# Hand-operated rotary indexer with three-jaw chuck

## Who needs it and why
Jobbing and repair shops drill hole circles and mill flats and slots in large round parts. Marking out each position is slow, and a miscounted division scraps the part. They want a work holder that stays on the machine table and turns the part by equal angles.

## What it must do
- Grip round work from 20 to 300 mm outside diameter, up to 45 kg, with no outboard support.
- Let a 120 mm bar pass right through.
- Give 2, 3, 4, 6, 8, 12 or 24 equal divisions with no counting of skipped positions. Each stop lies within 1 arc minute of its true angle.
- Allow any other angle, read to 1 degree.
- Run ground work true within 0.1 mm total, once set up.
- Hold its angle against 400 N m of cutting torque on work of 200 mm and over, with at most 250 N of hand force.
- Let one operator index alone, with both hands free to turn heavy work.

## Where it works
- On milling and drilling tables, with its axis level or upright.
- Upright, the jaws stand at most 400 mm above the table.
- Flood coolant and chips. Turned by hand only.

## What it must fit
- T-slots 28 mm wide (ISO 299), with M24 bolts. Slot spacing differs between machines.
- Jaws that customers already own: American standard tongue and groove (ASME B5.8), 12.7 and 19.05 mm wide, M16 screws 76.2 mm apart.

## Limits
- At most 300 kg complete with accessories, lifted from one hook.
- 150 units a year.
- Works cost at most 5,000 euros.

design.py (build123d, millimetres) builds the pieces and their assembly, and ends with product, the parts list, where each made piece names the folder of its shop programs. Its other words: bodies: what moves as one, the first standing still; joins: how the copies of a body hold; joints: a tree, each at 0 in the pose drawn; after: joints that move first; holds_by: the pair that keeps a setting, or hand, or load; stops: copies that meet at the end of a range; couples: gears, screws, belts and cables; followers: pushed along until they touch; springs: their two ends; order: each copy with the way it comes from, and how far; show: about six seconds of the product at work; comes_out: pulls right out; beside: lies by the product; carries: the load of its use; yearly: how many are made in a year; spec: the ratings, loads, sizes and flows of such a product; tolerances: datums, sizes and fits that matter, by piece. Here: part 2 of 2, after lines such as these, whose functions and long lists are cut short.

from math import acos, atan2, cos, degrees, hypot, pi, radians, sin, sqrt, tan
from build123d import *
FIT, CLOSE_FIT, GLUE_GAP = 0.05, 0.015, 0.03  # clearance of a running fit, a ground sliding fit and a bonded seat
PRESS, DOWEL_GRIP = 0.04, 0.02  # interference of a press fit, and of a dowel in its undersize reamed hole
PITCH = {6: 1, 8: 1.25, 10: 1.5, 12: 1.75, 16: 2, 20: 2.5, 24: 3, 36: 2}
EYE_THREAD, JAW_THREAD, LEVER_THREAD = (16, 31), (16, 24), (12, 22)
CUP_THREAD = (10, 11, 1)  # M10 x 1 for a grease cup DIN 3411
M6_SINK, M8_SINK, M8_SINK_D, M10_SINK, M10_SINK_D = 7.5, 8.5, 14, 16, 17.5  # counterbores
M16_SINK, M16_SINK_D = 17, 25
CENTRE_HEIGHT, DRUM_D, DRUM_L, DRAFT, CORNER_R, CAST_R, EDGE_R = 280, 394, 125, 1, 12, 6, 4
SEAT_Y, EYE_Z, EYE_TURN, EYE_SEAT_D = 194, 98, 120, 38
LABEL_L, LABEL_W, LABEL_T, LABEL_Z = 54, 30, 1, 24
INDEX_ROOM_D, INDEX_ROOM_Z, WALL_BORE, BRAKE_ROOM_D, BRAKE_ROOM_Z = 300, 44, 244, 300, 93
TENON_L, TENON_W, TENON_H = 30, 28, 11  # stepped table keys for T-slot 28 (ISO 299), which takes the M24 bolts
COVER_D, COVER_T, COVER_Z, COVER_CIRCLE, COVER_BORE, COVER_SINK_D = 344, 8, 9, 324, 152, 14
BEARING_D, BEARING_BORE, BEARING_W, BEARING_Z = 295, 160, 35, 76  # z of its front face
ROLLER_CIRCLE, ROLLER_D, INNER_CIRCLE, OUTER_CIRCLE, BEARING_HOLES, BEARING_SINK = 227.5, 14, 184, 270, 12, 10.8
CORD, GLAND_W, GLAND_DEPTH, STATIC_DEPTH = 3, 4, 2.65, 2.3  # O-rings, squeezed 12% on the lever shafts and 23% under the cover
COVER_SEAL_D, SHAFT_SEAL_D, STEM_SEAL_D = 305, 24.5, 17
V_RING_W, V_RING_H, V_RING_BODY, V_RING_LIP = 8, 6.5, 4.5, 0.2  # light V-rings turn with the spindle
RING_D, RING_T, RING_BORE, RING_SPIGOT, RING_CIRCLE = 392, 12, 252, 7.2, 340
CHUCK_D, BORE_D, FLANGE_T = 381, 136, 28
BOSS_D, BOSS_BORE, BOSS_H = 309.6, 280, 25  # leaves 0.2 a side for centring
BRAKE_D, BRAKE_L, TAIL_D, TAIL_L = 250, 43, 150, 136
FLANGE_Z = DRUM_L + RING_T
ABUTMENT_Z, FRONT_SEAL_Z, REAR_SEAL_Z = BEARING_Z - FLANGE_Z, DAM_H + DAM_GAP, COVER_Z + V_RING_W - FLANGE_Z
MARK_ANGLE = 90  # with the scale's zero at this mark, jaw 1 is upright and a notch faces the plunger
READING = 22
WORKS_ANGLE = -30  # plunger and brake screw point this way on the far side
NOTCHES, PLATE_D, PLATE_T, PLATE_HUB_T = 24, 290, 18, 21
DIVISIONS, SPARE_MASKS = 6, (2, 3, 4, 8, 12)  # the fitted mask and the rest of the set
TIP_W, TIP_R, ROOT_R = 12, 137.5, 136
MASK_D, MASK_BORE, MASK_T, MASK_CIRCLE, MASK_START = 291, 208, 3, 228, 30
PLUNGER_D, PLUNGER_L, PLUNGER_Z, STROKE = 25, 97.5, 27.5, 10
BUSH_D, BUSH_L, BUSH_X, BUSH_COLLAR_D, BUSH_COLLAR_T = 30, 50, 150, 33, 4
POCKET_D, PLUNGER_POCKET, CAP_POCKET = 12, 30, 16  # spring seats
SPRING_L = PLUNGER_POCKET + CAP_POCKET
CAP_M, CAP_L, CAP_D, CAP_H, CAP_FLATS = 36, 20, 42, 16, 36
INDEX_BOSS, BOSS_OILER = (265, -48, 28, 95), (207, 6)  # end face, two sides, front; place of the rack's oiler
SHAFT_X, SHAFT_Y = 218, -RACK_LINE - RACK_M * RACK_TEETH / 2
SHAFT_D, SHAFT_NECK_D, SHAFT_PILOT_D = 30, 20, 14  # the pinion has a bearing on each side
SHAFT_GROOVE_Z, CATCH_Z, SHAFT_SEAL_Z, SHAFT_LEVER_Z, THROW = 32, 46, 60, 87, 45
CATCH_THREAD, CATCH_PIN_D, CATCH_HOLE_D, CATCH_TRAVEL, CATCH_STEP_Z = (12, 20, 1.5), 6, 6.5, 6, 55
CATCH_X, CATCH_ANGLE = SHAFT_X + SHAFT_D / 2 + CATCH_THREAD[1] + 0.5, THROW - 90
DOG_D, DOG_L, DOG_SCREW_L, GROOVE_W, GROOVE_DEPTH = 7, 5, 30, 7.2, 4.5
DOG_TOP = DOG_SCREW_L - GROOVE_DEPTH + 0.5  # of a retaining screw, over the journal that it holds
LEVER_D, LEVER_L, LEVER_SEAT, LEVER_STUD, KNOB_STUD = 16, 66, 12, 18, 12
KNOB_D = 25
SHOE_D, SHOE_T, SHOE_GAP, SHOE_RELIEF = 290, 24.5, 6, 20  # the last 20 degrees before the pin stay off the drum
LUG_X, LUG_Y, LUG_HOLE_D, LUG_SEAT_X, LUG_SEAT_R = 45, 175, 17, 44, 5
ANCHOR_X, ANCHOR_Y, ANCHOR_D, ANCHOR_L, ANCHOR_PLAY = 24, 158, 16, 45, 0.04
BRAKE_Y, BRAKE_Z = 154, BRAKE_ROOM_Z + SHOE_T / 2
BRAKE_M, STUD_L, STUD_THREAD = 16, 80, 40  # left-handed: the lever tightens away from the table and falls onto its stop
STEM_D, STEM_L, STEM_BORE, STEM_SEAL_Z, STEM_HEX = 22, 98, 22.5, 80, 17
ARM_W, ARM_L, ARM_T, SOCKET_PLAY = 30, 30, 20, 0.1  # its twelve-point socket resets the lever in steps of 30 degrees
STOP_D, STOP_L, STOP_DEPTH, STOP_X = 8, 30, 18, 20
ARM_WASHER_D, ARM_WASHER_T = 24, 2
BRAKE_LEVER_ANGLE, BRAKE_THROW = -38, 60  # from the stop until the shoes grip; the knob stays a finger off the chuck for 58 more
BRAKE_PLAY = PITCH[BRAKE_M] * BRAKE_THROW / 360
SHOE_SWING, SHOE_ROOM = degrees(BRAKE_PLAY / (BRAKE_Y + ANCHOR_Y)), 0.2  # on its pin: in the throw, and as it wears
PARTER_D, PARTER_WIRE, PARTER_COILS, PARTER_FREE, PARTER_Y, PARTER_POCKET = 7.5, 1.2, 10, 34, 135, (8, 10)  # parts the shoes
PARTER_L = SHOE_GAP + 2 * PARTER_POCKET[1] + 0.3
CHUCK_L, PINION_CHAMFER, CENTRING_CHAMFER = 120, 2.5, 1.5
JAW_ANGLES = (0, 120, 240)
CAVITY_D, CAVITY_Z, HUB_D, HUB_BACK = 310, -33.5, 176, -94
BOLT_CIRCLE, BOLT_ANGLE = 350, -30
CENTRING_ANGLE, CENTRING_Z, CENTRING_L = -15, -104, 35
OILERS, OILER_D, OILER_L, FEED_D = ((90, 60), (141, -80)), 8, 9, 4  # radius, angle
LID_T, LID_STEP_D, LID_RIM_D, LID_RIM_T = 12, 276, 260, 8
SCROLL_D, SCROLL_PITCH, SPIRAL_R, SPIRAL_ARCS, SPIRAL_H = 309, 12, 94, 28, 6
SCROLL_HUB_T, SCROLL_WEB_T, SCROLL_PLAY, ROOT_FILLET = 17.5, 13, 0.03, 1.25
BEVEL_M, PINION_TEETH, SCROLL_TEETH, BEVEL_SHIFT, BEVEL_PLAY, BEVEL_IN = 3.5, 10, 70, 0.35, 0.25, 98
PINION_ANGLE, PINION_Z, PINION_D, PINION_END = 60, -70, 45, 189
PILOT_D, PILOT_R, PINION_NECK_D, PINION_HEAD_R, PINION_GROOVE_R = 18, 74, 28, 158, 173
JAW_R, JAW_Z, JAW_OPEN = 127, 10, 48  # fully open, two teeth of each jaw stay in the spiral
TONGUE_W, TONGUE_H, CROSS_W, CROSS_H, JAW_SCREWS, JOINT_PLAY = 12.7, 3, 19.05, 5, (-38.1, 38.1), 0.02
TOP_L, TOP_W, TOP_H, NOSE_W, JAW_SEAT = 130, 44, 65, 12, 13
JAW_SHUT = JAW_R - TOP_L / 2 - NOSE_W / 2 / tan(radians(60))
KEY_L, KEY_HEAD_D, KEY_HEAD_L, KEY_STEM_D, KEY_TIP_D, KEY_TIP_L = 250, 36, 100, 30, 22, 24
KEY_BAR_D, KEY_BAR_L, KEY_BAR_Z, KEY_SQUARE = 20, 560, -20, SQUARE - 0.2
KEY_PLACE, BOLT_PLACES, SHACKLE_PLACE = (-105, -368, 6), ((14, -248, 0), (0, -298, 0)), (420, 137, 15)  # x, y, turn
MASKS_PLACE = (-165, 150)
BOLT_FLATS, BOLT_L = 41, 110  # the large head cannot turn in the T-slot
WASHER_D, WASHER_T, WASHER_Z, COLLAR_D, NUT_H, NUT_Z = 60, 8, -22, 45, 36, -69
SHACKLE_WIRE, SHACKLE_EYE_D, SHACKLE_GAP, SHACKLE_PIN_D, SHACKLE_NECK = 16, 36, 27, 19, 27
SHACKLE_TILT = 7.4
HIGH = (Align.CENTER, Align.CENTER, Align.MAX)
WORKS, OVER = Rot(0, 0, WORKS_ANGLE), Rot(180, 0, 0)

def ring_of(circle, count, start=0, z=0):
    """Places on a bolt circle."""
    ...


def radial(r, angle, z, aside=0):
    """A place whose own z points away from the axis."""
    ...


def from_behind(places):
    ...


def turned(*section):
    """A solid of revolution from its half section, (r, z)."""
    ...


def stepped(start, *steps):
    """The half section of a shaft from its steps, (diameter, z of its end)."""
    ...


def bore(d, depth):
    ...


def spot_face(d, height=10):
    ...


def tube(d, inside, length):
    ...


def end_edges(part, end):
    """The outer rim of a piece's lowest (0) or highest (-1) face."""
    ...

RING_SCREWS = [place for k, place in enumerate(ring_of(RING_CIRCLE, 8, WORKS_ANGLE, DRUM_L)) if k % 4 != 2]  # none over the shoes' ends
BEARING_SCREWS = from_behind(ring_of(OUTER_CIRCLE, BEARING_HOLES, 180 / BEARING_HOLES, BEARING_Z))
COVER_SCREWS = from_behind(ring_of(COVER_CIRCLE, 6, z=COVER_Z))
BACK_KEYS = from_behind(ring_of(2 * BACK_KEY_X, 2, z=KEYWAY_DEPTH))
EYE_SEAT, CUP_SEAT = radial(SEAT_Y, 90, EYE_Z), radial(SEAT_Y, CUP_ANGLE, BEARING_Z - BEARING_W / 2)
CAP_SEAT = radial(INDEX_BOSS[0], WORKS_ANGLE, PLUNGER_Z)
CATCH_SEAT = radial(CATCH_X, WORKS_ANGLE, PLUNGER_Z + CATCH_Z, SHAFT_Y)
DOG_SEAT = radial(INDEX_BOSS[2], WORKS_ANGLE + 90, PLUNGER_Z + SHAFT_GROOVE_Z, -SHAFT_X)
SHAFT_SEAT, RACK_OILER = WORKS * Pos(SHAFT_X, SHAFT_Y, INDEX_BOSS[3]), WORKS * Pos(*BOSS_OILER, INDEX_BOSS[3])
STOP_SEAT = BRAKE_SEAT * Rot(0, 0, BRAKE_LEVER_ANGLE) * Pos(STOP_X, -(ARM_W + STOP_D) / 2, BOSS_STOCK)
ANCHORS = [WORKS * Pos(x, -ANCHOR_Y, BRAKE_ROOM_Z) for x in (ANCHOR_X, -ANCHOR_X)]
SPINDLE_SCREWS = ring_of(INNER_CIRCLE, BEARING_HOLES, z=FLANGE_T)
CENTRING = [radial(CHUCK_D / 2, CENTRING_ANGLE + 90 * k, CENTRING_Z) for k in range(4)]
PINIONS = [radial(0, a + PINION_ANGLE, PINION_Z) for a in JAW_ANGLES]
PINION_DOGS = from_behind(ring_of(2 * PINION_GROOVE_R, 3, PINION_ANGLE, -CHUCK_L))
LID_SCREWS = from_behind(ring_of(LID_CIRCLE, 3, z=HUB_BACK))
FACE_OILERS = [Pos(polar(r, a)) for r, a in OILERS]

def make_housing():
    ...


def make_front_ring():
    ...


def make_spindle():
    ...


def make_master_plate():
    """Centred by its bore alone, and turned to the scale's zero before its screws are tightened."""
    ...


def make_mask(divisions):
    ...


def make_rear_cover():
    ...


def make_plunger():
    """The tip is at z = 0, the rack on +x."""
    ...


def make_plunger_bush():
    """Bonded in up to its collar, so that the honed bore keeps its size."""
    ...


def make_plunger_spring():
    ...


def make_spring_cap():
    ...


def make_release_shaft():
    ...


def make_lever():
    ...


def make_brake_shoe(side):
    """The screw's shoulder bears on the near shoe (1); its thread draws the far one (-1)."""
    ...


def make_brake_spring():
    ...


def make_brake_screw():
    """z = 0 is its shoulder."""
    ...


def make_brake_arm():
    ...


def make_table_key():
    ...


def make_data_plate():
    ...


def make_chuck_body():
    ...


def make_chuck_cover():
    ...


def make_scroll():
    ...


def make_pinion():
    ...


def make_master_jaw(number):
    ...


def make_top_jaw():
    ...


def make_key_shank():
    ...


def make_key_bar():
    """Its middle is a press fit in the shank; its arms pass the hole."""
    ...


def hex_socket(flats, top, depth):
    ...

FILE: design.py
def make_cap_screw(d, length):
    head, flats = {6: (10, 5), 8: (13, 6), 10: (16, 8), 16: (24, 14)}[d]
    with BuildPart() as part:
        add(turned(*stepped(-length, (d, 0), (head, d))))
        chamfer(end_edges(part, 0) + end_edges(part, -1), d / 12)
        add(hex_socket(flats, d, 0.55 * d), mode=Mode.SUBTRACT)
    return part.part


def make_cover_screw():
    with BuildPart() as part:
        add(turned((0, -20), (3, -20), (3, -3.72), (6.72, 0), (0, 0)))
        add(hex_socket(4, 0, 2.6), mode=Mode.SUBTRACT)
    return part.part


def make_centring_screw():
    with BuildPart() as part:
        Cylinder(10, CENTRING_L, align=HIGH)
        chamfer(part.edges().filter_by(GeomType.CIRCLE), 0.6)
        add(hex_socket(10, 0, 12), mode=Mode.SUBTRACT)
    return part.part


def make_retaining_screw():
    with BuildPart() as part:
        add(turned(*stepped(-DOG_SCREW_L, (DOG_D, DOG_L - DOG_SCREW_L), (10, 0))))
        add(hex_socket(5, 0, 6), mode=Mode.SUBTRACT)
    return part.part


def make_dowel(d, length, lead):
    with BuildPart() as part:
        add(turned((0, 0), (d / 2 - lead * tan(radians(15)), 0), (d / 2, lead), (d / 2, length), (0, length)))
        fillet(end_edges(part, -1), 0.08 * d)
    return part.part


def make_o_ring(inside):
    with BuildPart() as part:
        Torus((inside + CORD) / 2, CORD / 2)
    return part.part


def make_v_ring(shaft):
    """Sold a tenth under size, and stretched onto its shaft; z runs from its back to its lip, which is drawn into its face."""
    r, tip = (shaft - PRESS) / 2, V_RING_W + V_RING_LIP
    return turned((r, 0), (r + V_RING_BODY, 0), (r + V_RING_BODY, V_RING_BODY), (r + 1.5, V_RING_BODY),
                  (r + V_RING_H, tip - 0.8), (r + V_RING_H - 0.5, tip), (r, V_RING_BODY + 1))


def roller_track(r):
    """The V in which the rollers run."""
    half = ROLLER_D / sqrt(2)
    return [(r, BEARING_W / 2 - half), (r + half, BEARING_W / 2), (r, BEARING_W / 2 + half)]


def make_bearing_outer_ring():
    r = ROLLER_CIRCLE / 2 + 0.25
    with BuildPart() as part:
        add(turned((BEARING_D / 2, 0), (r, 0), *roller_track(r), (r, BEARING_W), (BEARING_D / 2, BEARING_W)))
        chamfer(end_edges(part, 0) + end_edges(part, -1), 1.75)
        with Locations(ring_of(OUTER_CIRCLE, BEARING_HOLES, 180 / BEARING_HOLES, BEARING_W)):
            CounterBoreHole(11 / 2, M10_SINK_D / 2, BEARING_SINK)
    return part.part


def make_bearing_inner_ring():
    r, track = ROLLER_CIRCLE / 2 - 0.25, roller_track(ROLLER_CIRCLE / 2)
    with BuildPart() as part:
        add(turned((BEARING_BORE / 2, 0), (r, 0), (r, track[0][1]), *track, (r, track[-1][1]), (r, BEARING_W), (BEARING_BORE / 2, BEARING_W)))
        chamfer(part.edges().filter_by(GeomType.CIRCLE).group_by(SortBy.RADIUS)[0], 1.75)
        with PolarLocations(INNER_CIRCLE / 2, BEARING_HOLES):
            Hole(10 / 2)
    return part.part


def make_catch_body():
    d, length, _ = CATCH_THREAD
    with BuildPart() as part:
        Cylinder(d / 2, length, align=HIGH)
        chamfer(end_edges(part, 0), 0.9)
        add(hex_socket(14, 7, 7))
        Hole(CATCH_PIN_D / 2 + 0.03)
    return part.part


def make_catch_pin():
    with BuildPart() as part:
        add(turned(*stepped(-CATCH_THREAD[1] - CATCH_TRAVEL, (CATCH_PIN_D, 7.3), (15.5, 20.3), (KNOB_D, 31.3))))
        chamfer(end_edges(part, 0), 0.5)
        fillet(part.edges().filter_by(GeomType.CIRCLE).group_by(SortBy.RADIUS)[-1], 4)
    return part.part


def make_arm_washer():
    return tube(ARM_WASHER_D, 8.4, ARM_WASHER_T)


def make_lifting_ring():
    """Its eye turns about the screw, towards the pull; drawn as one solid."""
    with BuildPart() as part:
        add(turned((0, -24), (8, -24), (8, 0), (17.5, 0), (17.5, 9), (10, 17), (0, 17)))
        with Locations(Location((0, 0, 33), (90, 0, 0))):
            Torus(24.5, 7)
        add(hex_socket(10, 17, 8), mode=Mode.SUBTRACT)
    return part.part


def make_ball_knob():
    with BuildPart() as part:
        with Locations((0, 0, 10)):
            Sphere(KNOB_D / 2)
        split(bisect_by=Plane.XY)
        spot_face(8, KNOB_STUD + 3)
    return part.part


def make_oiler():
    with BuildPart() as part:
        Cylinder((OILER_D + DOWEL_GRIP) / 2, OILER_L, align=HIGH)
        bore(4, 1.5)
        with Locations((0, 0, -2)):
            Sphere(1.8)
    return part.part


def make_grease_cup():
    return turned((0, -8), (5, -8), (5, 0), (8, 0), (8, 6), (11, 8), (11, 12), (13, 12), (13, 22), (9, 24), (4, 25), (0, 25))


def make_hold_down_bolt():
    with BuildPart() as part:
        add(hex_socket(BOLT_FLATS, 15, 15))
        add(turned((0, 0), (BOLT_FLATS / 2 + 3.5, 0), (BOLT_FLATS / 2 + 3.5, 13), (BOLT_FLATS / 2, 15), (0, 15)), mode=Mode.INTERSECT)
        Cylinder(12, BOLT_L, align=HIGH)
    return part.part


def make_hold_down_washer():
    return tube(WASHER_D, 25, WASHER_T)


def make_hold_down_nut():
    with BuildPart() as part:
        add(hex_socket(36, 0, NUT_H))
        Cylinder(COLLAR_D / 2, 6, align=HIGH)
        Hole(12)
    return part.part


def make_shackle():
    leg = (SHACKLE_GAP + SHACKLE_WIRE + 2) / 2
    with BuildPart() as part:
        with BuildLine() as bow:
            neck = Line((SHACKLE_WIRE / 2, leg), (SHACKLE_NECK, leg))
            flare = JernArc(neck @ 1, neck % 1, SHACKLE_WIRE, 30)
            TangentArc(flare @ 1, ((flare @ 1).X, -(flare @ 1).Y), tangent=flare % 1)
            mirror([neck, flare], Plane.XZ)
        with BuildSketch(Plane(neck @ 0, z_dir=neck % 0)):
            Circle(SHACKLE_WIRE / 2)
        sweep(path=bow.wire())
        with Locations([Location((0, y, 0), (90, 0, 0)) for y in (leg, -leg)]):
            eyes = Cylinder(SHACKLE_EYE_D / 2, SHACKLE_WIRE + 2, mode=Mode.PRIVATE)
        add([eye.fillet(5, eye.edges().filter_by(GeomType.CIRCLE)) for eye in eyes.solids()])
        Cylinder(SHACKLE_PIN_D / 2, 4 * leg, rotation=(90, 0, 0), mode=Mode.SUBTRACT)
    return part.part


def make_shackle_pin():
    half = SHACKLE_GAP / 2 + SHACKLE_WIRE + 2
    with BuildPart() as part:
        add(turned(*stepped(-half, (SHACKLE_PIN_D, half), (26, half + 5))))
        with Locations(radial(0, 0, half + 14)):
            Cylinder(11, 8)
            Hole(4)
    return part.part


HOUSING = Pos(0, 0, CENTRE_HEIGHT) * Plane.YZ.location
RING = HOUSING * Pos(0, 0, FLANGE_Z)
SPINDLE = RING * Rot(0, 0, MARK_ANGLE + READING)
CHUCK = SPINDLE * Pos(0, 0, FLANGE_T + CHUCK_L)
PLATE = SPINDLE * Rot(0, 0, WORKS_ANGLE - MARK_ANGLE) * Pos(0, 0, ABUTMENT_Z - BEARING_W - PLATE_HUB_T)
PLUNGER = HOUSING * radial(TIP_R + STROKE, WORKS_ANGLE, PLUNGER_Z) * Rot(0, 0, 180)
SPRING = PLUNGER * Pos(0, 0, PLUNGER_L - PLUNGER_POCKET)
SHAFT = HOUSING * WORKS * Pos(SHAFT_X, SHAFT_Y, PLUNGER_Z) * Rot(0, 0, -CATCH_ANGLE)
CATCH = HOUSING * CATCH_SEAT
FAR_SHOE = HOUSING * WORKS * Pos(0, 0, BRAKE_ROOM_Z)
NEAR_SHOE = HOUSING * ANCHORS[0] * Rot(0, 0, -SHOE_SWING) * Pos(-ANCHOR_X, ANCHOR_Y)
PARTER = HOUSING * radial(-SHOE_GAP / 2 - PARTER_POCKET[1], WORKS_ANGLE, BRAKE_Z, PARTER_Y)
BRAKE = HOUSING * radial(LUG_SEAT_X + BRAKE_PLAY, WORKS_ANGLE, BRAKE_Z, BRAKE_Y) * Rot(0, 0, BRAKE_LEVER_ANGLE)
ARM = BRAKE * Pos(0, 0, STEM_L)
LEVERS = [SHAFT * radial(LEVER_SEAT, CATCH_ANGLE, SHAFT_LEVER_Z), ARM * radial(ARM_L, 0, ARM_T / 2)]
IN_MESH = [90 + (a + PINION_ANGLE) * SCROLL_TEETH / PINION_TEETH for a in JAW_ANGLES]
JAWS = [CHUCK * place for place in ring_of(2 * JAW_R, 3, z=JAW_Z)]
DOGS = [HOUSING * DOG_SEAT * Pos(0, 0, SHAFT_Y + SHAFT_D / 2 + DOG_TOP - INDEX_BOSS[2]),
        *[CHUCK * place * Pos(0, 0, PINION_D / 2 + DOG_TOP - CHUCK_L - PINION_Z) for place in PINION_DOGS]]
KEY = Pos(*KEY_PLACE[:2], KEY_HEAD_D / 2) * Rot(0, 0, KEY_PLACE[2]) * Rot(90, 0, 0)
MASKS = [Pos(*MASKS_PLACE, k * MASK_T) for k in range(len(SPARE_MASKS))]
BOLT_TILT = degrees(atan2((WASHER_D - COLLAR_D) / 2, WASHER_Z - NUT_Z + 6))
BOLTS = [Pos(x, y) * Rot(0, 0, turn) * Rot(0, 90 - BOLT_TILT, 0) * Pos(-WASHER_D / 2, 0, -WASHER_Z) for x, y, turn in BOLT_PLACES]
SHACKLE = Pos(*SHACKLE_PLACE[:2], SHACKLE_EYE_D / 2) * Rot(0, 0, SHACKLE_PLACE[2]) * Rot(0, SHACKLE_TILT, 0)

if __name__ == "__main__":
    pinion, top_jaw, lever, table_key = make_pinion(), make_top_jaw(), make_lever(), make_table_key()
    m6, m8, cover_screw = make_cap_screw(6, 12), make_cap_screw(8, 16), make_cover_screw()
    plate_screw, bearing_screw, spindle_screw = make_cap_screw(10, 35), make_cap_screw(10, 40), make_cap_screw(10, 90)
    jaw_screw, chuck_bolt = make_cap_screw(16, 30), make_cap_screw(16, 130)
    centring_screw, retaining_screw, anchor_pin = make_centring_screw(), make_retaining_screw(), make_dowel(ANCHOR_D, ANCHOR_L, 3)
    oiler, knob = make_oiler(), make_ball_knob()
    bolt, washer, nut = make_hold_down_bolt(), make_hold_down_washer(), make_hold_down_nut()
    assembly = Compound(children=[
        HOUSING * make_housing(),  # Housing-1
        RING * make_front_ring(),  # Front ring-1
        SPINDLE * make_spindle(),  # Spindle-1
        PLATE * make_master_plate(),  # Master plate-1
        PLATE * Pos(0, 0, -MASK_T) * make_mask(DIVISIONS),  # Mask-1
        MASKS[0] * make_mask(2),  # Mask for 2-1
        MASKS[1] * make_mask(3),  # Mask for 3-1
        MASKS[2] * make_mask(4),  # Mask for 4-1
        MASKS[3] * make_mask(8),  # Mask for 8-1
        MASKS[4] * make_mask(12),  # Mask for 12-1
        HOUSING * Pos(0, 0, COVER_Z - COVER_T) * OVER * make_rear_cover(),  # Rear cover-1
        PLUNGER * make_plunger(),  # Plunger-1
        HOUSING * radial(BUSH_X, WORKS_ANGLE, PLUNGER_Z) * make_plunger_bush(),  # Plunger bush-1
        SPRING * make_plunger_spring(),  # Plunger spring-1
        HOUSING * CAP_SEAT * make_spring_cap(),  # Spring cap-1
        SHAFT * make_release_shaft(),  # Release shaft-1
        NEAR_SHOE * make_brake_shoe(1),  # Near brake shoe-1
        FAR_SHOE * make_brake_shoe(-1),  # Far brake shoe-1
        PARTER * make_brake_spring(),  # Brake spring-1
        BRAKE * make_brake_screw(),  # Brake screw-1
        ARM * make_brake_arm(),  # Brake arm-1
        *[place * lever for place in LEVERS],  # Lever
        *[HOUSING * place * Pos(0, 0, TENON_H) * table_key for place in BACK_KEYS],  # Table key
        HOUSING * radial(SEAT_Y, 90, LABEL_Z) * make_data_plate(),  # Data plate-1
        CHUCK * make_chuck_body(),  # Chuck body-1
        CHUCK * Pos(0, 0, CAVITY_Z) * make_scroll(),  # Scroll-1
        CHUCK * Pos(0, 0, HUB_BACK) * make_chuck_cover(),  # Chuck cover-1
        *[CHUCK * place * Rot(0, 0, turn) * pinion for place, turn in zip(PINIONS, IN_MESH)],  # Pinion
        JAWS[0] * make_master_jaw(1),  # Master jaw A-1
        JAWS[1] * make_master_jaw(2),  # Master jaw B-1
        JAWS[2] * make_master_jaw(3),  # Master jaw C-1
        *[place * top_jaw for place in JAWS],  # Top jaw
        KEY * make_key_shank(),  # Key shank-1
        KEY * radial(0, 0, KEY_BAR_Z) * make_key_bar(),  # Key bar-1
        *[place * Pos(x, 0, JAW_SEAT) * jaw_screw for place in JAWS for x in JAW_SCREWS],  # Jaw screw
        *[CHUCK * place * chuck_bolt for place in ring_of(BOLT_CIRCLE, 3, BOLT_ANGLE, -M16_SINK)],  # Chuck bolt
        *[CHUCK * place * Pos(0, 0, CENTRING_L - (CHUCK_D - BOSS_D) / 2) * centring_screw for place in CENTRING],  # Centring screw
        *[CHUCK * place * Pos(0, 0, LID_T - M8_SINK) * m8 for place in LID_SCREWS],  # Chuck cover screw
        *[place * retaining_screw for place in DOGS],  # Retaining screw
        *[HOUSING * place * Pos(0, 0, RING_T - M8_SINK) * m8 for place in RING_SCREWS],  # Ring screw
        RING * Pos(0, 0, ABUTMENT_Z) * OVER * make_bearing_outer_ring(),  # Bearing outer ring-1
        SPINDLE * Pos(0, 0, ABUTMENT_Z) * OVER * make_bearing_inner_ring(),  # Bearing inner ring-1
        *[HOUSING * place * Pos(0, 0, BEARING_W - BEARING_SINK) * bearing_screw for place in BEARING_SCREWS],  # Bearing screw
        *[SPINDLE * place * Pos(0, 0, -M10_SINK) * spindle_screw for place in SPINDLE_SCREWS],  # Spindle screw
        *[PLATE * place * plate_screw for place in from_behind(ring_of(INNER_CIRCLE, BEARING_HOLES))],  # Plate screw
        *[PLATE * place * m6 for place in from_behind(ring_of(MASK_CIRCLE, 3, MASK_START, -MASK_T))],  # Mask screw
        *[HOUSING * place * Pos(0, 0, COVER_T - 0.28) * cover_screw for place in COVER_SCREWS],  # Rear cover screw
        *[HOUSING * place * Pos(0, 0, TENON_H - M6_SINK) * m6 for place in BACK_KEYS],  # Table key screw
        *[HOUSING * place * Pos(0, 0, -ANCHOR_L / 2) * anchor_pin for place in ANCHORS],  # Anchor pin
        HOUSING * STOP_SEAT * Pos(0, 0, -STOP_DEPTH) * make_dowel(STOP_D, STOP_L, 1.6),  # Stop pin-1
        ARM * Pos(0, 0, ARM_T) * make_arm_washer(),  # Arm washer-1
        ARM * Pos(0, 0, ARM_T + ARM_WASHER_T) * m8,  # Arm screw-1
        CATCH * make_catch_body(),  # Catch body-1
        CATCH * make_catch_pin(),  # Catch pin-1
        SPINDLE * Pos(0, 0, FRONT_SEAL_Z) * OVER * make_v_ring(BRAKE_D),  # Front seal-1
        SPINDLE * Pos(0, 0, REAR_SEAL_Z) * OVER * make_v_ring(TAIL_D),  # Rear seal-1
        HOUSING * Pos(0, 0, COVER_Z - STATIC_DEPTH / 2) * make_o_ring(COVER_SEAL_D),  # Cover seal-1
        SHAFT * Pos(0, 0, SHAFT_SEAL_Z) * make_o_ring(SHAFT_SEAL_D),  # Release seal-1
        BRAKE * Pos(0, 0, STEM_SEAL_Z) * make_o_ring(STEM_SEAL_D),  # Brake seal-1
        *[CHUCK * place * Pos(0, 0, -1) * oiler for place in FACE_OILERS],  # Oiler
        HOUSING * RACK_OILER * oiler,  # Oiler-3
        HOUSING * CUP_SEAT * make_grease_cup(),  # Grease cup-1
        HOUSING * EYE_SEAT * Rot(0, 0, EYE_TURN) * make_lifting_ring(),  # Lifting ring-1
        *[place * Pos(0, 0, LEVER_L) * knob for place in LEVERS],  # Ball knob
        *[place * bolt for place in BOLTS],  # Hold down bolt
        *[place * Pos(0, 0, WASHER_Z) * washer for place in BOLTS],  # Hold down washer
        *[place * Pos(0, 0, NUT_Z) * Rot(0, 0, 30) * nut for place in BOLTS],  # Hold down nut
        SHACKLE * make_shackle(),  # Shackle-1
        SHACKLE * Rot(90, 0, 0) * make_shackle_pin(),  # Shackle pin-1
    ])


def copies(name, count):
    return [f"{name}-{k + 1}" for k in range(count)]


def at(place, z=0):
    return list((place * Pos(0, 0, z)).position)


def way(place):
    return list(place.z_axis.direction)


def thread(male, d, start, end, fine=None):
    """From and to: points, or heights on the piece's axis."""
    ends = [list(p) if isinstance(p, (list, tuple)) else [0, 0, p] for p in (start, end)]
    return {"male": male, "d": d, "pitch": fine or PITCH[d], "from": ends[0], "to": ends[1]}


def tapping(place, d, depth, fine=None):
    return thread(False, d, at(place), at(place, -depth), fine)


def made(name, material, finish, *threads):
    return {name: {"folder": name.lower().replace(" ", "_"), "material": material, "finish": finish, "threads": list(threads)}}


def held(d, z, size):
    """The band of a diameter about the piece's axis."""
    return {"features": [{"at": [0, d / 2, z], "size": size}]}


def put(names, direction, travel):
    return {"put": [names] if isinstance(names, str) else names, "from": direction, "travel": travel}


IRON, DUCTILE, MILD, C45 = "cast iron", "ductile iron", "mild steel S235", "steel C45"
ALLOY, CASE = "alloy steel 42CrMo4", "case-hardening steel 16MnCr5"
BRIGHT, BLACK = "steel", "blackened steel"
FRONT, BACK, UP = [1, 0, 0], [-1, 0, 0], [0, 0, 1]
MASTERS = [f"Master jaw {letter}-1" for letter in "ABC"]
SPARES = [f"Mask for {n}-1" for n in SPARE_MASKS]
BEARING = {"bought": "bolted crossed roller bearing 160 x 295 x 35, static 173 kN", "material": "bearing steel", "finish": "ground steel"}
INDEX_PLUNGER = "index plunger M12x1.5, pin 6, travel 6, with rest position"
KEY_TURNS = SCROLL_TEETH / PINION_TEETH * 360 / SCROLL_PITCH  # degrees of the key for 1 mm of the jaws

product = {
    "name": "Rotary indexer with three-jaw chuck",
    "yearly": 150,
    "pieces": {
        **made("Housing", IRON, "#3c4142 paint", tapping(CAP_SEAT, CAP_M, CAP_L + 4), tapping(CUP_SEAT, *CUP_THREAD), tapping(CATCH_SEAT, *CATCH_THREAD)),
        **made("Front ring", C45, BRIGHT),
        **made("Spindle", DUCTILE, BRIGHT),
        **made("Master plate", ALLOY, BRIGHT),
        **made("Mask", MILD, BLACK),
        **{name: piece for n in SPARE_MASKS for name, piece in made(f"Mask for {n}", MILD, BLACK).items()},
        **made("Rear cover", MILD, BLACK),
        **made("Plunger", CASE, BRIGHT),
        **made("Plunger bush", "phosphor bronze", "bronze"),
        **made("Plunger spring", "spring steel", BLACK),
        **made("Spring cap", C45, BLACK, thread(True, CAP_M, -4, -CAP_L)),
        **made("Release shaft", ALLOY, BLACK, tapping(radial(LEVER_SEAT, CATCH_ANGLE, SHAFT_LEVER_Z), *LEVER_THREAD)),
        **made("Near brake shoe", C45, BLACK),
        **made("Far brake shoe", C45, BLACK, tapping(radial(-SHOE_GAP / 2, 0, SHOE_T / 2, BRAKE_Y), BRAKE_M, LUG_X - SHOE_GAP / 2)),
        **made("Brake spring", "spring steel", BLACK),
        **made("Brake screw", ALLOY, BLACK, thread(True, BRAKE_M, STUD_THREAD - STUD_L, -STUD_L)),
        **made("Brake arm", C45, BLACK, tapping(radial(ARM_L, 0, ARM_T / 2), *LEVER_THREAD)),
        **made("Lever", ALLOY, BLACK, thread(True, 12, -3, -LEVER_STUD), thread(True, 8, LEVER_L + 3, LEVER_L + KNOB_STUD)),
        **made("Table key", C45, BLACK),
        **made("Data plate", "aluminium 5052-H32", "aluminium"),
        **made("Chuck body", DUCTILE, BRIGHT),
        **made("Scroll", CASE, BRIGHT),
        **made("Chuck cover", IRON, "cast iron"),
        **made("Pinion", CASE, BLACK),
        **made("Master jaw A", CASE, BRIGHT),
        **made("Master jaw B", CASE, BRIGHT),
        **made("Master jaw C", CASE, BRIGHT),
        **made("Top jaw", CASE, BRIGHT),
        **made("Key shank", ALLOY, BLACK),
        **made("Key bar", ALLOY, BLACK),
        "Jaw screw": {"bought": "ISO4762 M16x30", "finish": BLACK},
        "Chuck bolt": {"bought": "ISO4762 M16x130", "finish": BLACK},
        "Centring screw": {"bought": f"ISO4026 M20x{CENTRING_L}", "finish": BLACK},
        "Chuck cover screw": {"bought": "ISO4762 M8x16"},
        "Ring screw": {"bought": "ISO4762 M8x16"},
        "Arm screw": {"bought": "ISO4762 M8x16", "finish": BLACK},
        "Plate screw": {"bought": "ISO4762 M10x35"},
        "Bearing screw": {"bought": "ISO4762 M10x40"},
        "Spindle screw": {"bought": "ISO4762 M10x90"},
        "Mask screw": {"bought": "ISO4762 M6x12"},
        "Table key screw": {"bought": "ISO4762 M6x12"},
        "Rear cover screw": {"bought": "ISO10642 M6x20"},
        "Retaining screw": {"bought": "dog-point set screw ISO 4028 M10 x 30, with locking patch", "material": "steel", "finish": BLACK,
                            "threads": [thread(True, 10, 0, DOG_L - DOG_SCREW_L)]},
        "Bearing outer ring": {**BEARING, "grams": 6546},
        "Bearing inner ring": {**BEARING, "grams": 4854,
                               "threads": [tapping(place, 10, BEARING_W) for place in ring_of(INNER_CIRCLE, BEARING_HOLES, z=BEARING_W)]},
        "Catch body": {"bought": INDEX_PLUNGER, "material": "steel", "finish": "zinc steel", "grams": 16,
                       "threads": [thread(True, CATCH_THREAD[0], -1, -CATCH_THREAD[1], CATCH_THREAD[2])]},
        "Catch pin": {"bought": INDEX_PLUNGER, "material": "steel pin, blackened, with a pa6 knob", "finish": "black plastic", "grams": 16},
        "Anchor pin": {"bought": "hardened dowel pin 16 m6 x 45, steel, ISO 8734", "material": "hardened steel, 60 HRC", "finish": BRIGHT},
        "Stop pin": {"bought": "hardened dowel pin 8 m6 x 30, steel, ISO 8734", "material": "hardened steel, 60 HRC", "finish": BRIGHT},
        "Arm washer": {"bought": "large washer ISO 7093, 8.4 x 24 x 2", "material": "steel", "finish": BLACK},
        "Front seal": {"bought": f"V-ring seal VL-{BRAKE_D}", "material": "rubber NBR, 60 Shore A", "finish": "black rubber"},
        "Rear seal": {"bought": f"V-ring seal VL-{TAIL_D}", "material": "rubber NBR, 60 Shore A", "finish": "black rubber"},
        "Cover seal": {"bought": f"ORING {COVER_SEAL_D}x{CORD}", "material": "rubber NBR, 70 Shore A"},
        "Release seal": {"bought": f"ORING {SHAFT_SEAL_D}x{CORD}", "material": "rubber NBR, 50 Shore A"},
        "Brake seal": {"bought": f"ORING {STEM_SEAL_D}x{CORD}", "material": "rubber NBR, 70 Shore A"},
        "Oiler": {"bought": "press-in ball oiler DIN 3410 F, 8 mm", "material": "brass", "finish": "brass"},
        "Grease cup": {"bought": "screw-down grease cup DIN 3411, M10x1", "material": "steel", "finish": "zinc steel", "grams": 30,
                       "threads": [thread(True, 10, 0, -8, CUP_THREAD[2])]},
        "Lifting ring": {"bought": "swivel lifting ring M16 x 24, 1,000 kg in every direction", "material": "forged steel", "finish": BLACK,
                         "threads": [thread(True, 16, 0, -24)]},
        "Ball knob": {"bought": "ball knob 25 mm, M8, steel", "material": "steel", "finish": BRIGHT,
                      "threads": [thread(False, 8, 0, KNOB_STUD + 3)]},
        "Hold down bolt": {"bought": f"hexagon bolt M24 x {BOLT_L} with large head, EN 14399-3", "material": "steel", "finish": BLACK,
                           "threads": [thread(True, 24, 54 - BOLT_L, -BOLT_L)]},
        "Hold down washer": {"bought": "clamping washer DIN 6340 M24", "material": "steel", "finish": BLACK},
        "Hold down nut": {"bought": "collar nut DIN 6331 M24", "material": "steel", "finish": BLACK, "threads": [thread(False, 24, 0, -NUT_H)]},
        "Shackle": {"bought": "screw-pin bow shackle 5/8 in, 3.25 t", "material": "forged steel", "finish": "#55564f paint"},
        "Shackle pin": {"bought": "screw-pin bow shackle 5/8 in, 3.25 t", "material": "forged steel", "finish": "#8c2f2b paint"},
    },
    "bodies": {
        "frame": ["Housing-1"],
        "spindle": ["Spindle-1", "Bearing inner ring-1", "Master plate-1", "Mask-1", "Front seal-1", "Rear seal-1", "Chuck body-1", "Chuck cover-1",
                    *copies("Spindle screw", BEARING_HOLES), *copies("Plate screw", BEARING_HOLES), *copies("Mask screw", 3), *copies("Chuck bolt", 3),
                    *copies("Centring screw", 4), *copies("Chuck cover screw", 3), *copies("Retaining screw", 4)[1:], *copies("Oiler", 2)],
        "plunger": ["Plunger-1"],
        "release": ["Release shaft-1", "Release seal-1", "Lever-1", "Ball knob-1"],
        "catch": ["Catch pin-1"],
        "near shoe": ["Near brake shoe-1"],
        "far shoe": ["Far brake shoe-1"],
        "brake": ["Brake screw-1", "Brake seal-1", "Brake arm-1", "Arm washer-1", "Arm screw-1", "Lever-2", "Ball knob-2"],
        "scroll": ["Scroll-1"],
        **{f"pinion {n}": [f"Pinion-{n}"] for n in (1, 2, 3)},
        **{f"jaw {n}": [MASTERS[n - 1], f"Top jaw-{n}", f"Jaw screw-{2 * n - 1}", f"Jaw screw-{2 * n}"] for n in (1, 2, 3)},
    },
    # Levers and knobs go in with thread locker, front ring and spring cap with jointing compound
    "joins": [
        ["Plunger bush-1", "Housing-1", "glue"], ["Data plate-1", "Housing-1", "glue"], ["Key bar-1", "Key shank-1", "press"],
        *[[name, "Housing-1", "press"] for name in ("Anchor pin-1", "Anchor pin-2", "Stop pin-1", "Oiler-3")],
        ["Oiler-1", "Chuck body-1", "press"], ["Oiler-2", "Chuck body-1", "press"],
        ["Front seal-1", "Spindle-1", "press"], ["Rear seal-1", "Spindle-1", "press"],
        *[[upper, lower, "rests"] for lower, upper in zip(SPARES, SPARES[1:])],
    ],
    "joints": [
        *[{"name": shoe, "type": "hinge", "on": "frame", "moves": shoe, "at": at(HOUSING * pin, SHOE_T / 2), "axis": FRONT, "range": [-SHOE_ROOM, SHOE_ROOM]}
          for shoe, pin in zip(("near shoe", "far shoe"), ANCHORS)],
        # At the end of the throw both shoes lie on the drum; a full pull springs them some 35 degrees of the lever further
        {"name": "brake", "type": "screw", "on": "far shoe", "moves": "brake", "at": at(BRAKE), "axis": way(BRAKE), "pitch": -PITCH[BRAKE_M],
         "range": [0, BRAKE_THROW], "holds_by": ["Brake screw-1", "Near brake shoe-1"]},
        # Pulled and twisted, the catch stays out, and the plunger drops in at every open notch
        {"name": "catch", "type": "slide", "on": "frame", "moves": "catch", "at": at(CATCH), "axis": way(CATCH), "range": [0, CATCH_TRAVEL],
         "holds_by": ["Catch pin-1", "Catch body-1"]},
        {"name": "release", "type": "hinge", "on": "frame", "moves": "release", "at": at(SHAFT), "axis": BACK, "range": [-THROW, 0],
         "after": {"catch": CATCH_TRAVEL, "index": -READING}, "holds_by": ["Catch pin-1", "Release shaft-1"]},
        {"name": "plunger", "type": "slide", "on": "frame", "moves": "plunger", "at": at(PLUNGER), "axis": way(PLUNGER), "range": [-STROKE, 0]},
        # The plunger sets the angle at the notches; the brake carries the cutting torque, and holds alone between them
        {"name": "index", "type": "hinge", "on": "frame", "moves": "spindle", "at": at(HOUSING, BEARING_Z - BEARING_W / 2), "axis": FRONT,
         "holds_by": ["Far brake shoe-1", "Spindle-1"]},
        {"name": "scroll", "type": "hinge", "on": "spindle", "moves": "scroll", "at": at(CHUCK, CAVITY_Z), "axis": FRONT},
        {"name": "key", "type": "hinge", "on": "spindle", "moves": "pinion 1", "at": at(CHUCK * PINIONS[0], PINION_GROOVE_R),
         "axis": way(CHUCK * PINIONS[0]), "range": [-JAW_SHUT * KEY_TURNS, JAW_OPEN * KEY_TURNS]},
        *[{"name": f"pinion {n}", "type": "hinge", "on": "spindle", "moves": f"pinion {n}", "at": at(CHUCK * PINIONS[n - 1], PINION_GROOVE_R),
           "axis": way(CHUCK * PINIONS[n - 1])} for n in (2, 3)],
        *[{"name": f"jaw {n}", "type": "slide", "on": "spindle", "moves": f"jaw {n}", "at": at(JAWS[n - 1]),
           "axis": list(JAWS[n - 1].x_axis.direction), "range": [-JAW_SHUT, JAW_OPEN], "comes_out": True} for n in (1, 2, 3)],
    ],
    "couples": [
        {"follows": "plunger", "drive": "release", "ratio": STROKE / THROW, "between": ["Plunger-1", "Release shaft-1"]},
        {"follows": "scroll", "drive": "key", "ratio": -PINION_TEETH / SCROLL_TEETH, "between": ["Scroll-1", "Pinion-1"]},
        *[{"follows": f"pinion {n}", "drive": "scroll", "ratio": -SCROLL_TEETH / PINION_TEETH, "between": [f"Pinion-{n}", "Scroll-1"]} for n in (2, 3)],
        *[{"follows": f"jaw {n}", "drive": "scroll", "ratio": -SCROLL_PITCH / 360, "between": [MASTERS[n - 1], "Scroll-1"]} for n in (1, 2, 3)],
    ],
    "followers": [{"joint": "near shoe", "between": ["Near brake shoe-1", "Brake screw-1"], "toward": -1},
                  {"joint": "far shoe", "between": ["Far brake shoe-1", "Spindle-1"], "toward": -1}],
    "stops": [
        {"joint": "release", "at": -THROW, "between": ["Plunger-1", "Master plate-1"]},
        {"joint": "plunger", "at": 0, "between": ["Plunger-1", "Spring cap-1"]},
        {"joint": "brake", "at": 0, "between": ["Brake arm-1", "Stop pin-1"]},
        {"joint": "brake", "at": BRAKE_THROW, "between": ["Near brake shoe-1", "Spindle-1"]},
        {"joint": "key", "at": -JAW_SHUT * KEY_TURNS, "between": ["Top jaw-1", "Top jaw-2"]},
    ],
    "springs": [{"copy": "Plunger spring-1", "from": ["plunger", at(SPRING)], "to": ["frame", at(SPRING, SPRING_L)]},
                {"copy": "Brake spring-1", "from": ["far shoe", at(PARTER)], "to": ["near shoe", at(PARTER, PARTER_L)]}],
    "tolerances": {
        "Spindle": held(BEARING_BORE - CLOSE_FIT, ABUTMENT_Z - BEARING_W, [-0.003, CLOSE_FIT]),  # 160 h5
        "Master plate": held(BEARING_BORE, PLATE_T / 2, "JS6"),
        "Plunger": held(PLUNGER_D - CLOSE_FIT, PLUNGER_L / 2, [0, 0.006]),
        "Plunger bush": held(PLUNGER_D, BUSH_L / 2, [-0.003, 0.003]),
        "Chuck body": held(HUB_D - SCROLL_PLAY, CAVITY_Z - SCROLL_WEB_T, "js6"),
        "Scroll": held(HUB_D, -SCROLL_WEB_T, "JS5"),
    },
    "carries": [{"on": copies("Top jaw", 3), "newtons": 500}],
    "spec": {
        "mates": [["Table key-1", "tenon for T-slot 28"], ["Table key-2", "tenon for T-slot 28"], ["Housing-1", "M16"],
                  ["Pinion-1", "square key 17"], ["Master jaw A-1", "American standard tongue and groove, 15 in"]],
        "work": [{"drive": "key", "by": "hand", "out": "jaw 1", "travel": 100},
                 {"drive": "release", "by": "hand", "out": "plunger", "travel": STROKE}],
        "loads": [{"joint": "key", "newton_metres": 200}, {"joint": "index", "newton_metres": 400},
                  {"joint": "brake", "newtons": 200}, {"joint": "release", "newtons": 80}],
        "grams": 250000,
    },
    "beside": ["Key shank-1", "Key bar-1", "Shackle-1", "Shackle pin-1", *SPARES,
               *copies("Hold down bolt", 2), *copies("Hold down washer", 2), *copies("Hold down nut", 2)],
    "order": [
        {"put": ["Housing-1"]},
        put("Plunger bush-1", way(PLUNGER), 140),
        put(copies("Anchor pin", 2), FRONT, 70),
        put("Stop pin-1", way(BRAKE), 40),
        put("Oiler-3", FRONT, 20),
        put(["Bearing outer ring-1", "Bearing inner ring-1"], BACK, 90),
        put(copies("Bearing screw", BEARING_HOLES), BACK, 100),
        {"group": "shoes", "steps": [{"put": ["Far brake shoe-1"]}, put("Brake spring-1", way(BRAKE), 30), put("Near brake shoe-1", way(BRAKE), 30)]},
        put("@shoes", FRONT, 180),
        {"group": "brake", "steps": [{"put": ["Brake screw-1"]}, put("Brake seal-1", way(BRAKE), 50)]},
        put("@brake", way(BRAKE), 190),
        *[put(name, way(BRAKE), 30) for name in ("Brake arm-1", "Arm washer-1", "Arm screw-1")],
        put("Front ring-1", FRONT, 150),
        put(copies("Ring screw", 6), FRONT, 40),
        {"group": "spindle", "steps": [{"put": ["Spindle-1"]}, put("Front seal-1", BACK, 150)]},
        put("@spindle", FRONT, 260),
        put(copies("Spindle screw", BEARING_HOLES), FRONT, 140),
        put("Master plate-1", BACK, 60),
        put(copies("Plate screw", BEARING_HOLES), BACK, 70),
        put("Plunger-1", way(PLUNGER), 160),
        {"group": "release", "steps": [{"put": ["Release shaft-1"]}, put("Release seal-1", FRONT, 50)]},
        put("@release", FRONT, 240),
        put("Retaining screw-1", way(DOGS[0]), 60),
        put(["Catch body-1", "Catch pin-1"], way(CATCH), 40),
        put("Plunger spring-1", way(PLUNGER), 80),
        put("Spring cap-1", way(PLUNGER), 40),
        *[put(f"{name}-{n}", way(LEVERS[n - 1]), 30) for n in (1, 2) for name in ("Lever", "Ball knob")],
        put("Mask-1", BACK, 40),
        put(copies("Mask screw", 3), BACK, 50),
        put("Rear seal-1", BACK, 20),
        {"group": "cover", "steps": [{"put": ["Rear cover-1"]}, put("Cover seal-1", FRONT, 20)]},
        put("@cover", BACK, 30),
        put(copies("Rear cover screw", 6), BACK, 40),

        {"group": "chuck", "steps": [
            {"put": ["Chuck body-1"]},
            put(copies("Oiler", 2), FRONT, 20),
            # In service the jaws are wound in by the scroll, in the order A, B, C
            *[put(name, list(place.x_axis.direction), 140) for name, place in zip(MASTERS, JAWS)],
            put("Scroll-1", BACK, 100),
            *[put(f"Pinion-{n}", way(CHUCK * PINIONS[n - 1]), 130) for n in (1, 2, 3)],
            put(copies("Retaining screw", 4)[1:], BACK, 50),
            put("Chuck cover-1", BACK, 80),
            put(copies("Chuck cover screw", 3), BACK, 50),
            put(copies("Top jaw", 3), FRONT, 30),
            put(copies("Jaw screw", 6), FRONT, 100),
        ]},
        put("@chuck", FRONT, 100),
        put(copies("Chuck bolt", 3), FRONT, 160),
        *[put(f"Centring screw-{k + 1}", way(CHUCK * place), 38) for k, place in enumerate(CENTRING)],
        put(copies("Table key", 2), BACK, 20),
        put(copies("Table key screw", 2), BACK, 30),
        put("Data plate-1", UP, 20),
        put("Grease cup-1", way(HOUSING * CUP_SEAT), 20),
        put("Lifting ring-1", UP, 40),
        {"group": "key", "steps": [{"put": ["Key shank-1"]}, put("Key bar-1", list(KEY.x_axis.direction), KEY_BAR_L)]},
        put("@key", [0, -1, 0], 300),
        *[step for n in (1, 2) for step in (
            {"group": f"bolt {n}", "steps": [{"put": [f"Hold down bolt-{n}"]},
                                             *[put(f"Hold down {name}-{n}", way(BOLTS[n - 1] * OVER), 100) for name in ("washer", "nut")]]},
            put(f"@bolt {n}", UP, 80))],
        put(["Shackle-1", "Shackle pin-1"], UP, 50),
        *[put(name, UP, 50) for name in SPARES],
    ],
    "show": [
        {"move": {"key": -30 * KEY_TURNS}, "seconds": 2},
        {"move": {"index": 360 / DIVISIONS - READING}, "seconds": 0.8},
        {"move": {"catch": CATCH_TRAVEL}, "seconds": 0.3},
        {"move": {"release": -THROW}, "seconds": 0.4},
        {"move": {"release": 0}, "seconds": 0.4},
        {"move": {"index": 2 * 360 / DIVISIONS - READING}, "seconds": 1.2},
        {"move": {"release": -THROW}, "seconds": 0.4},
        {"move": {"brake": BRAKE_THROW}, "seconds": 0.6},
    ],
}
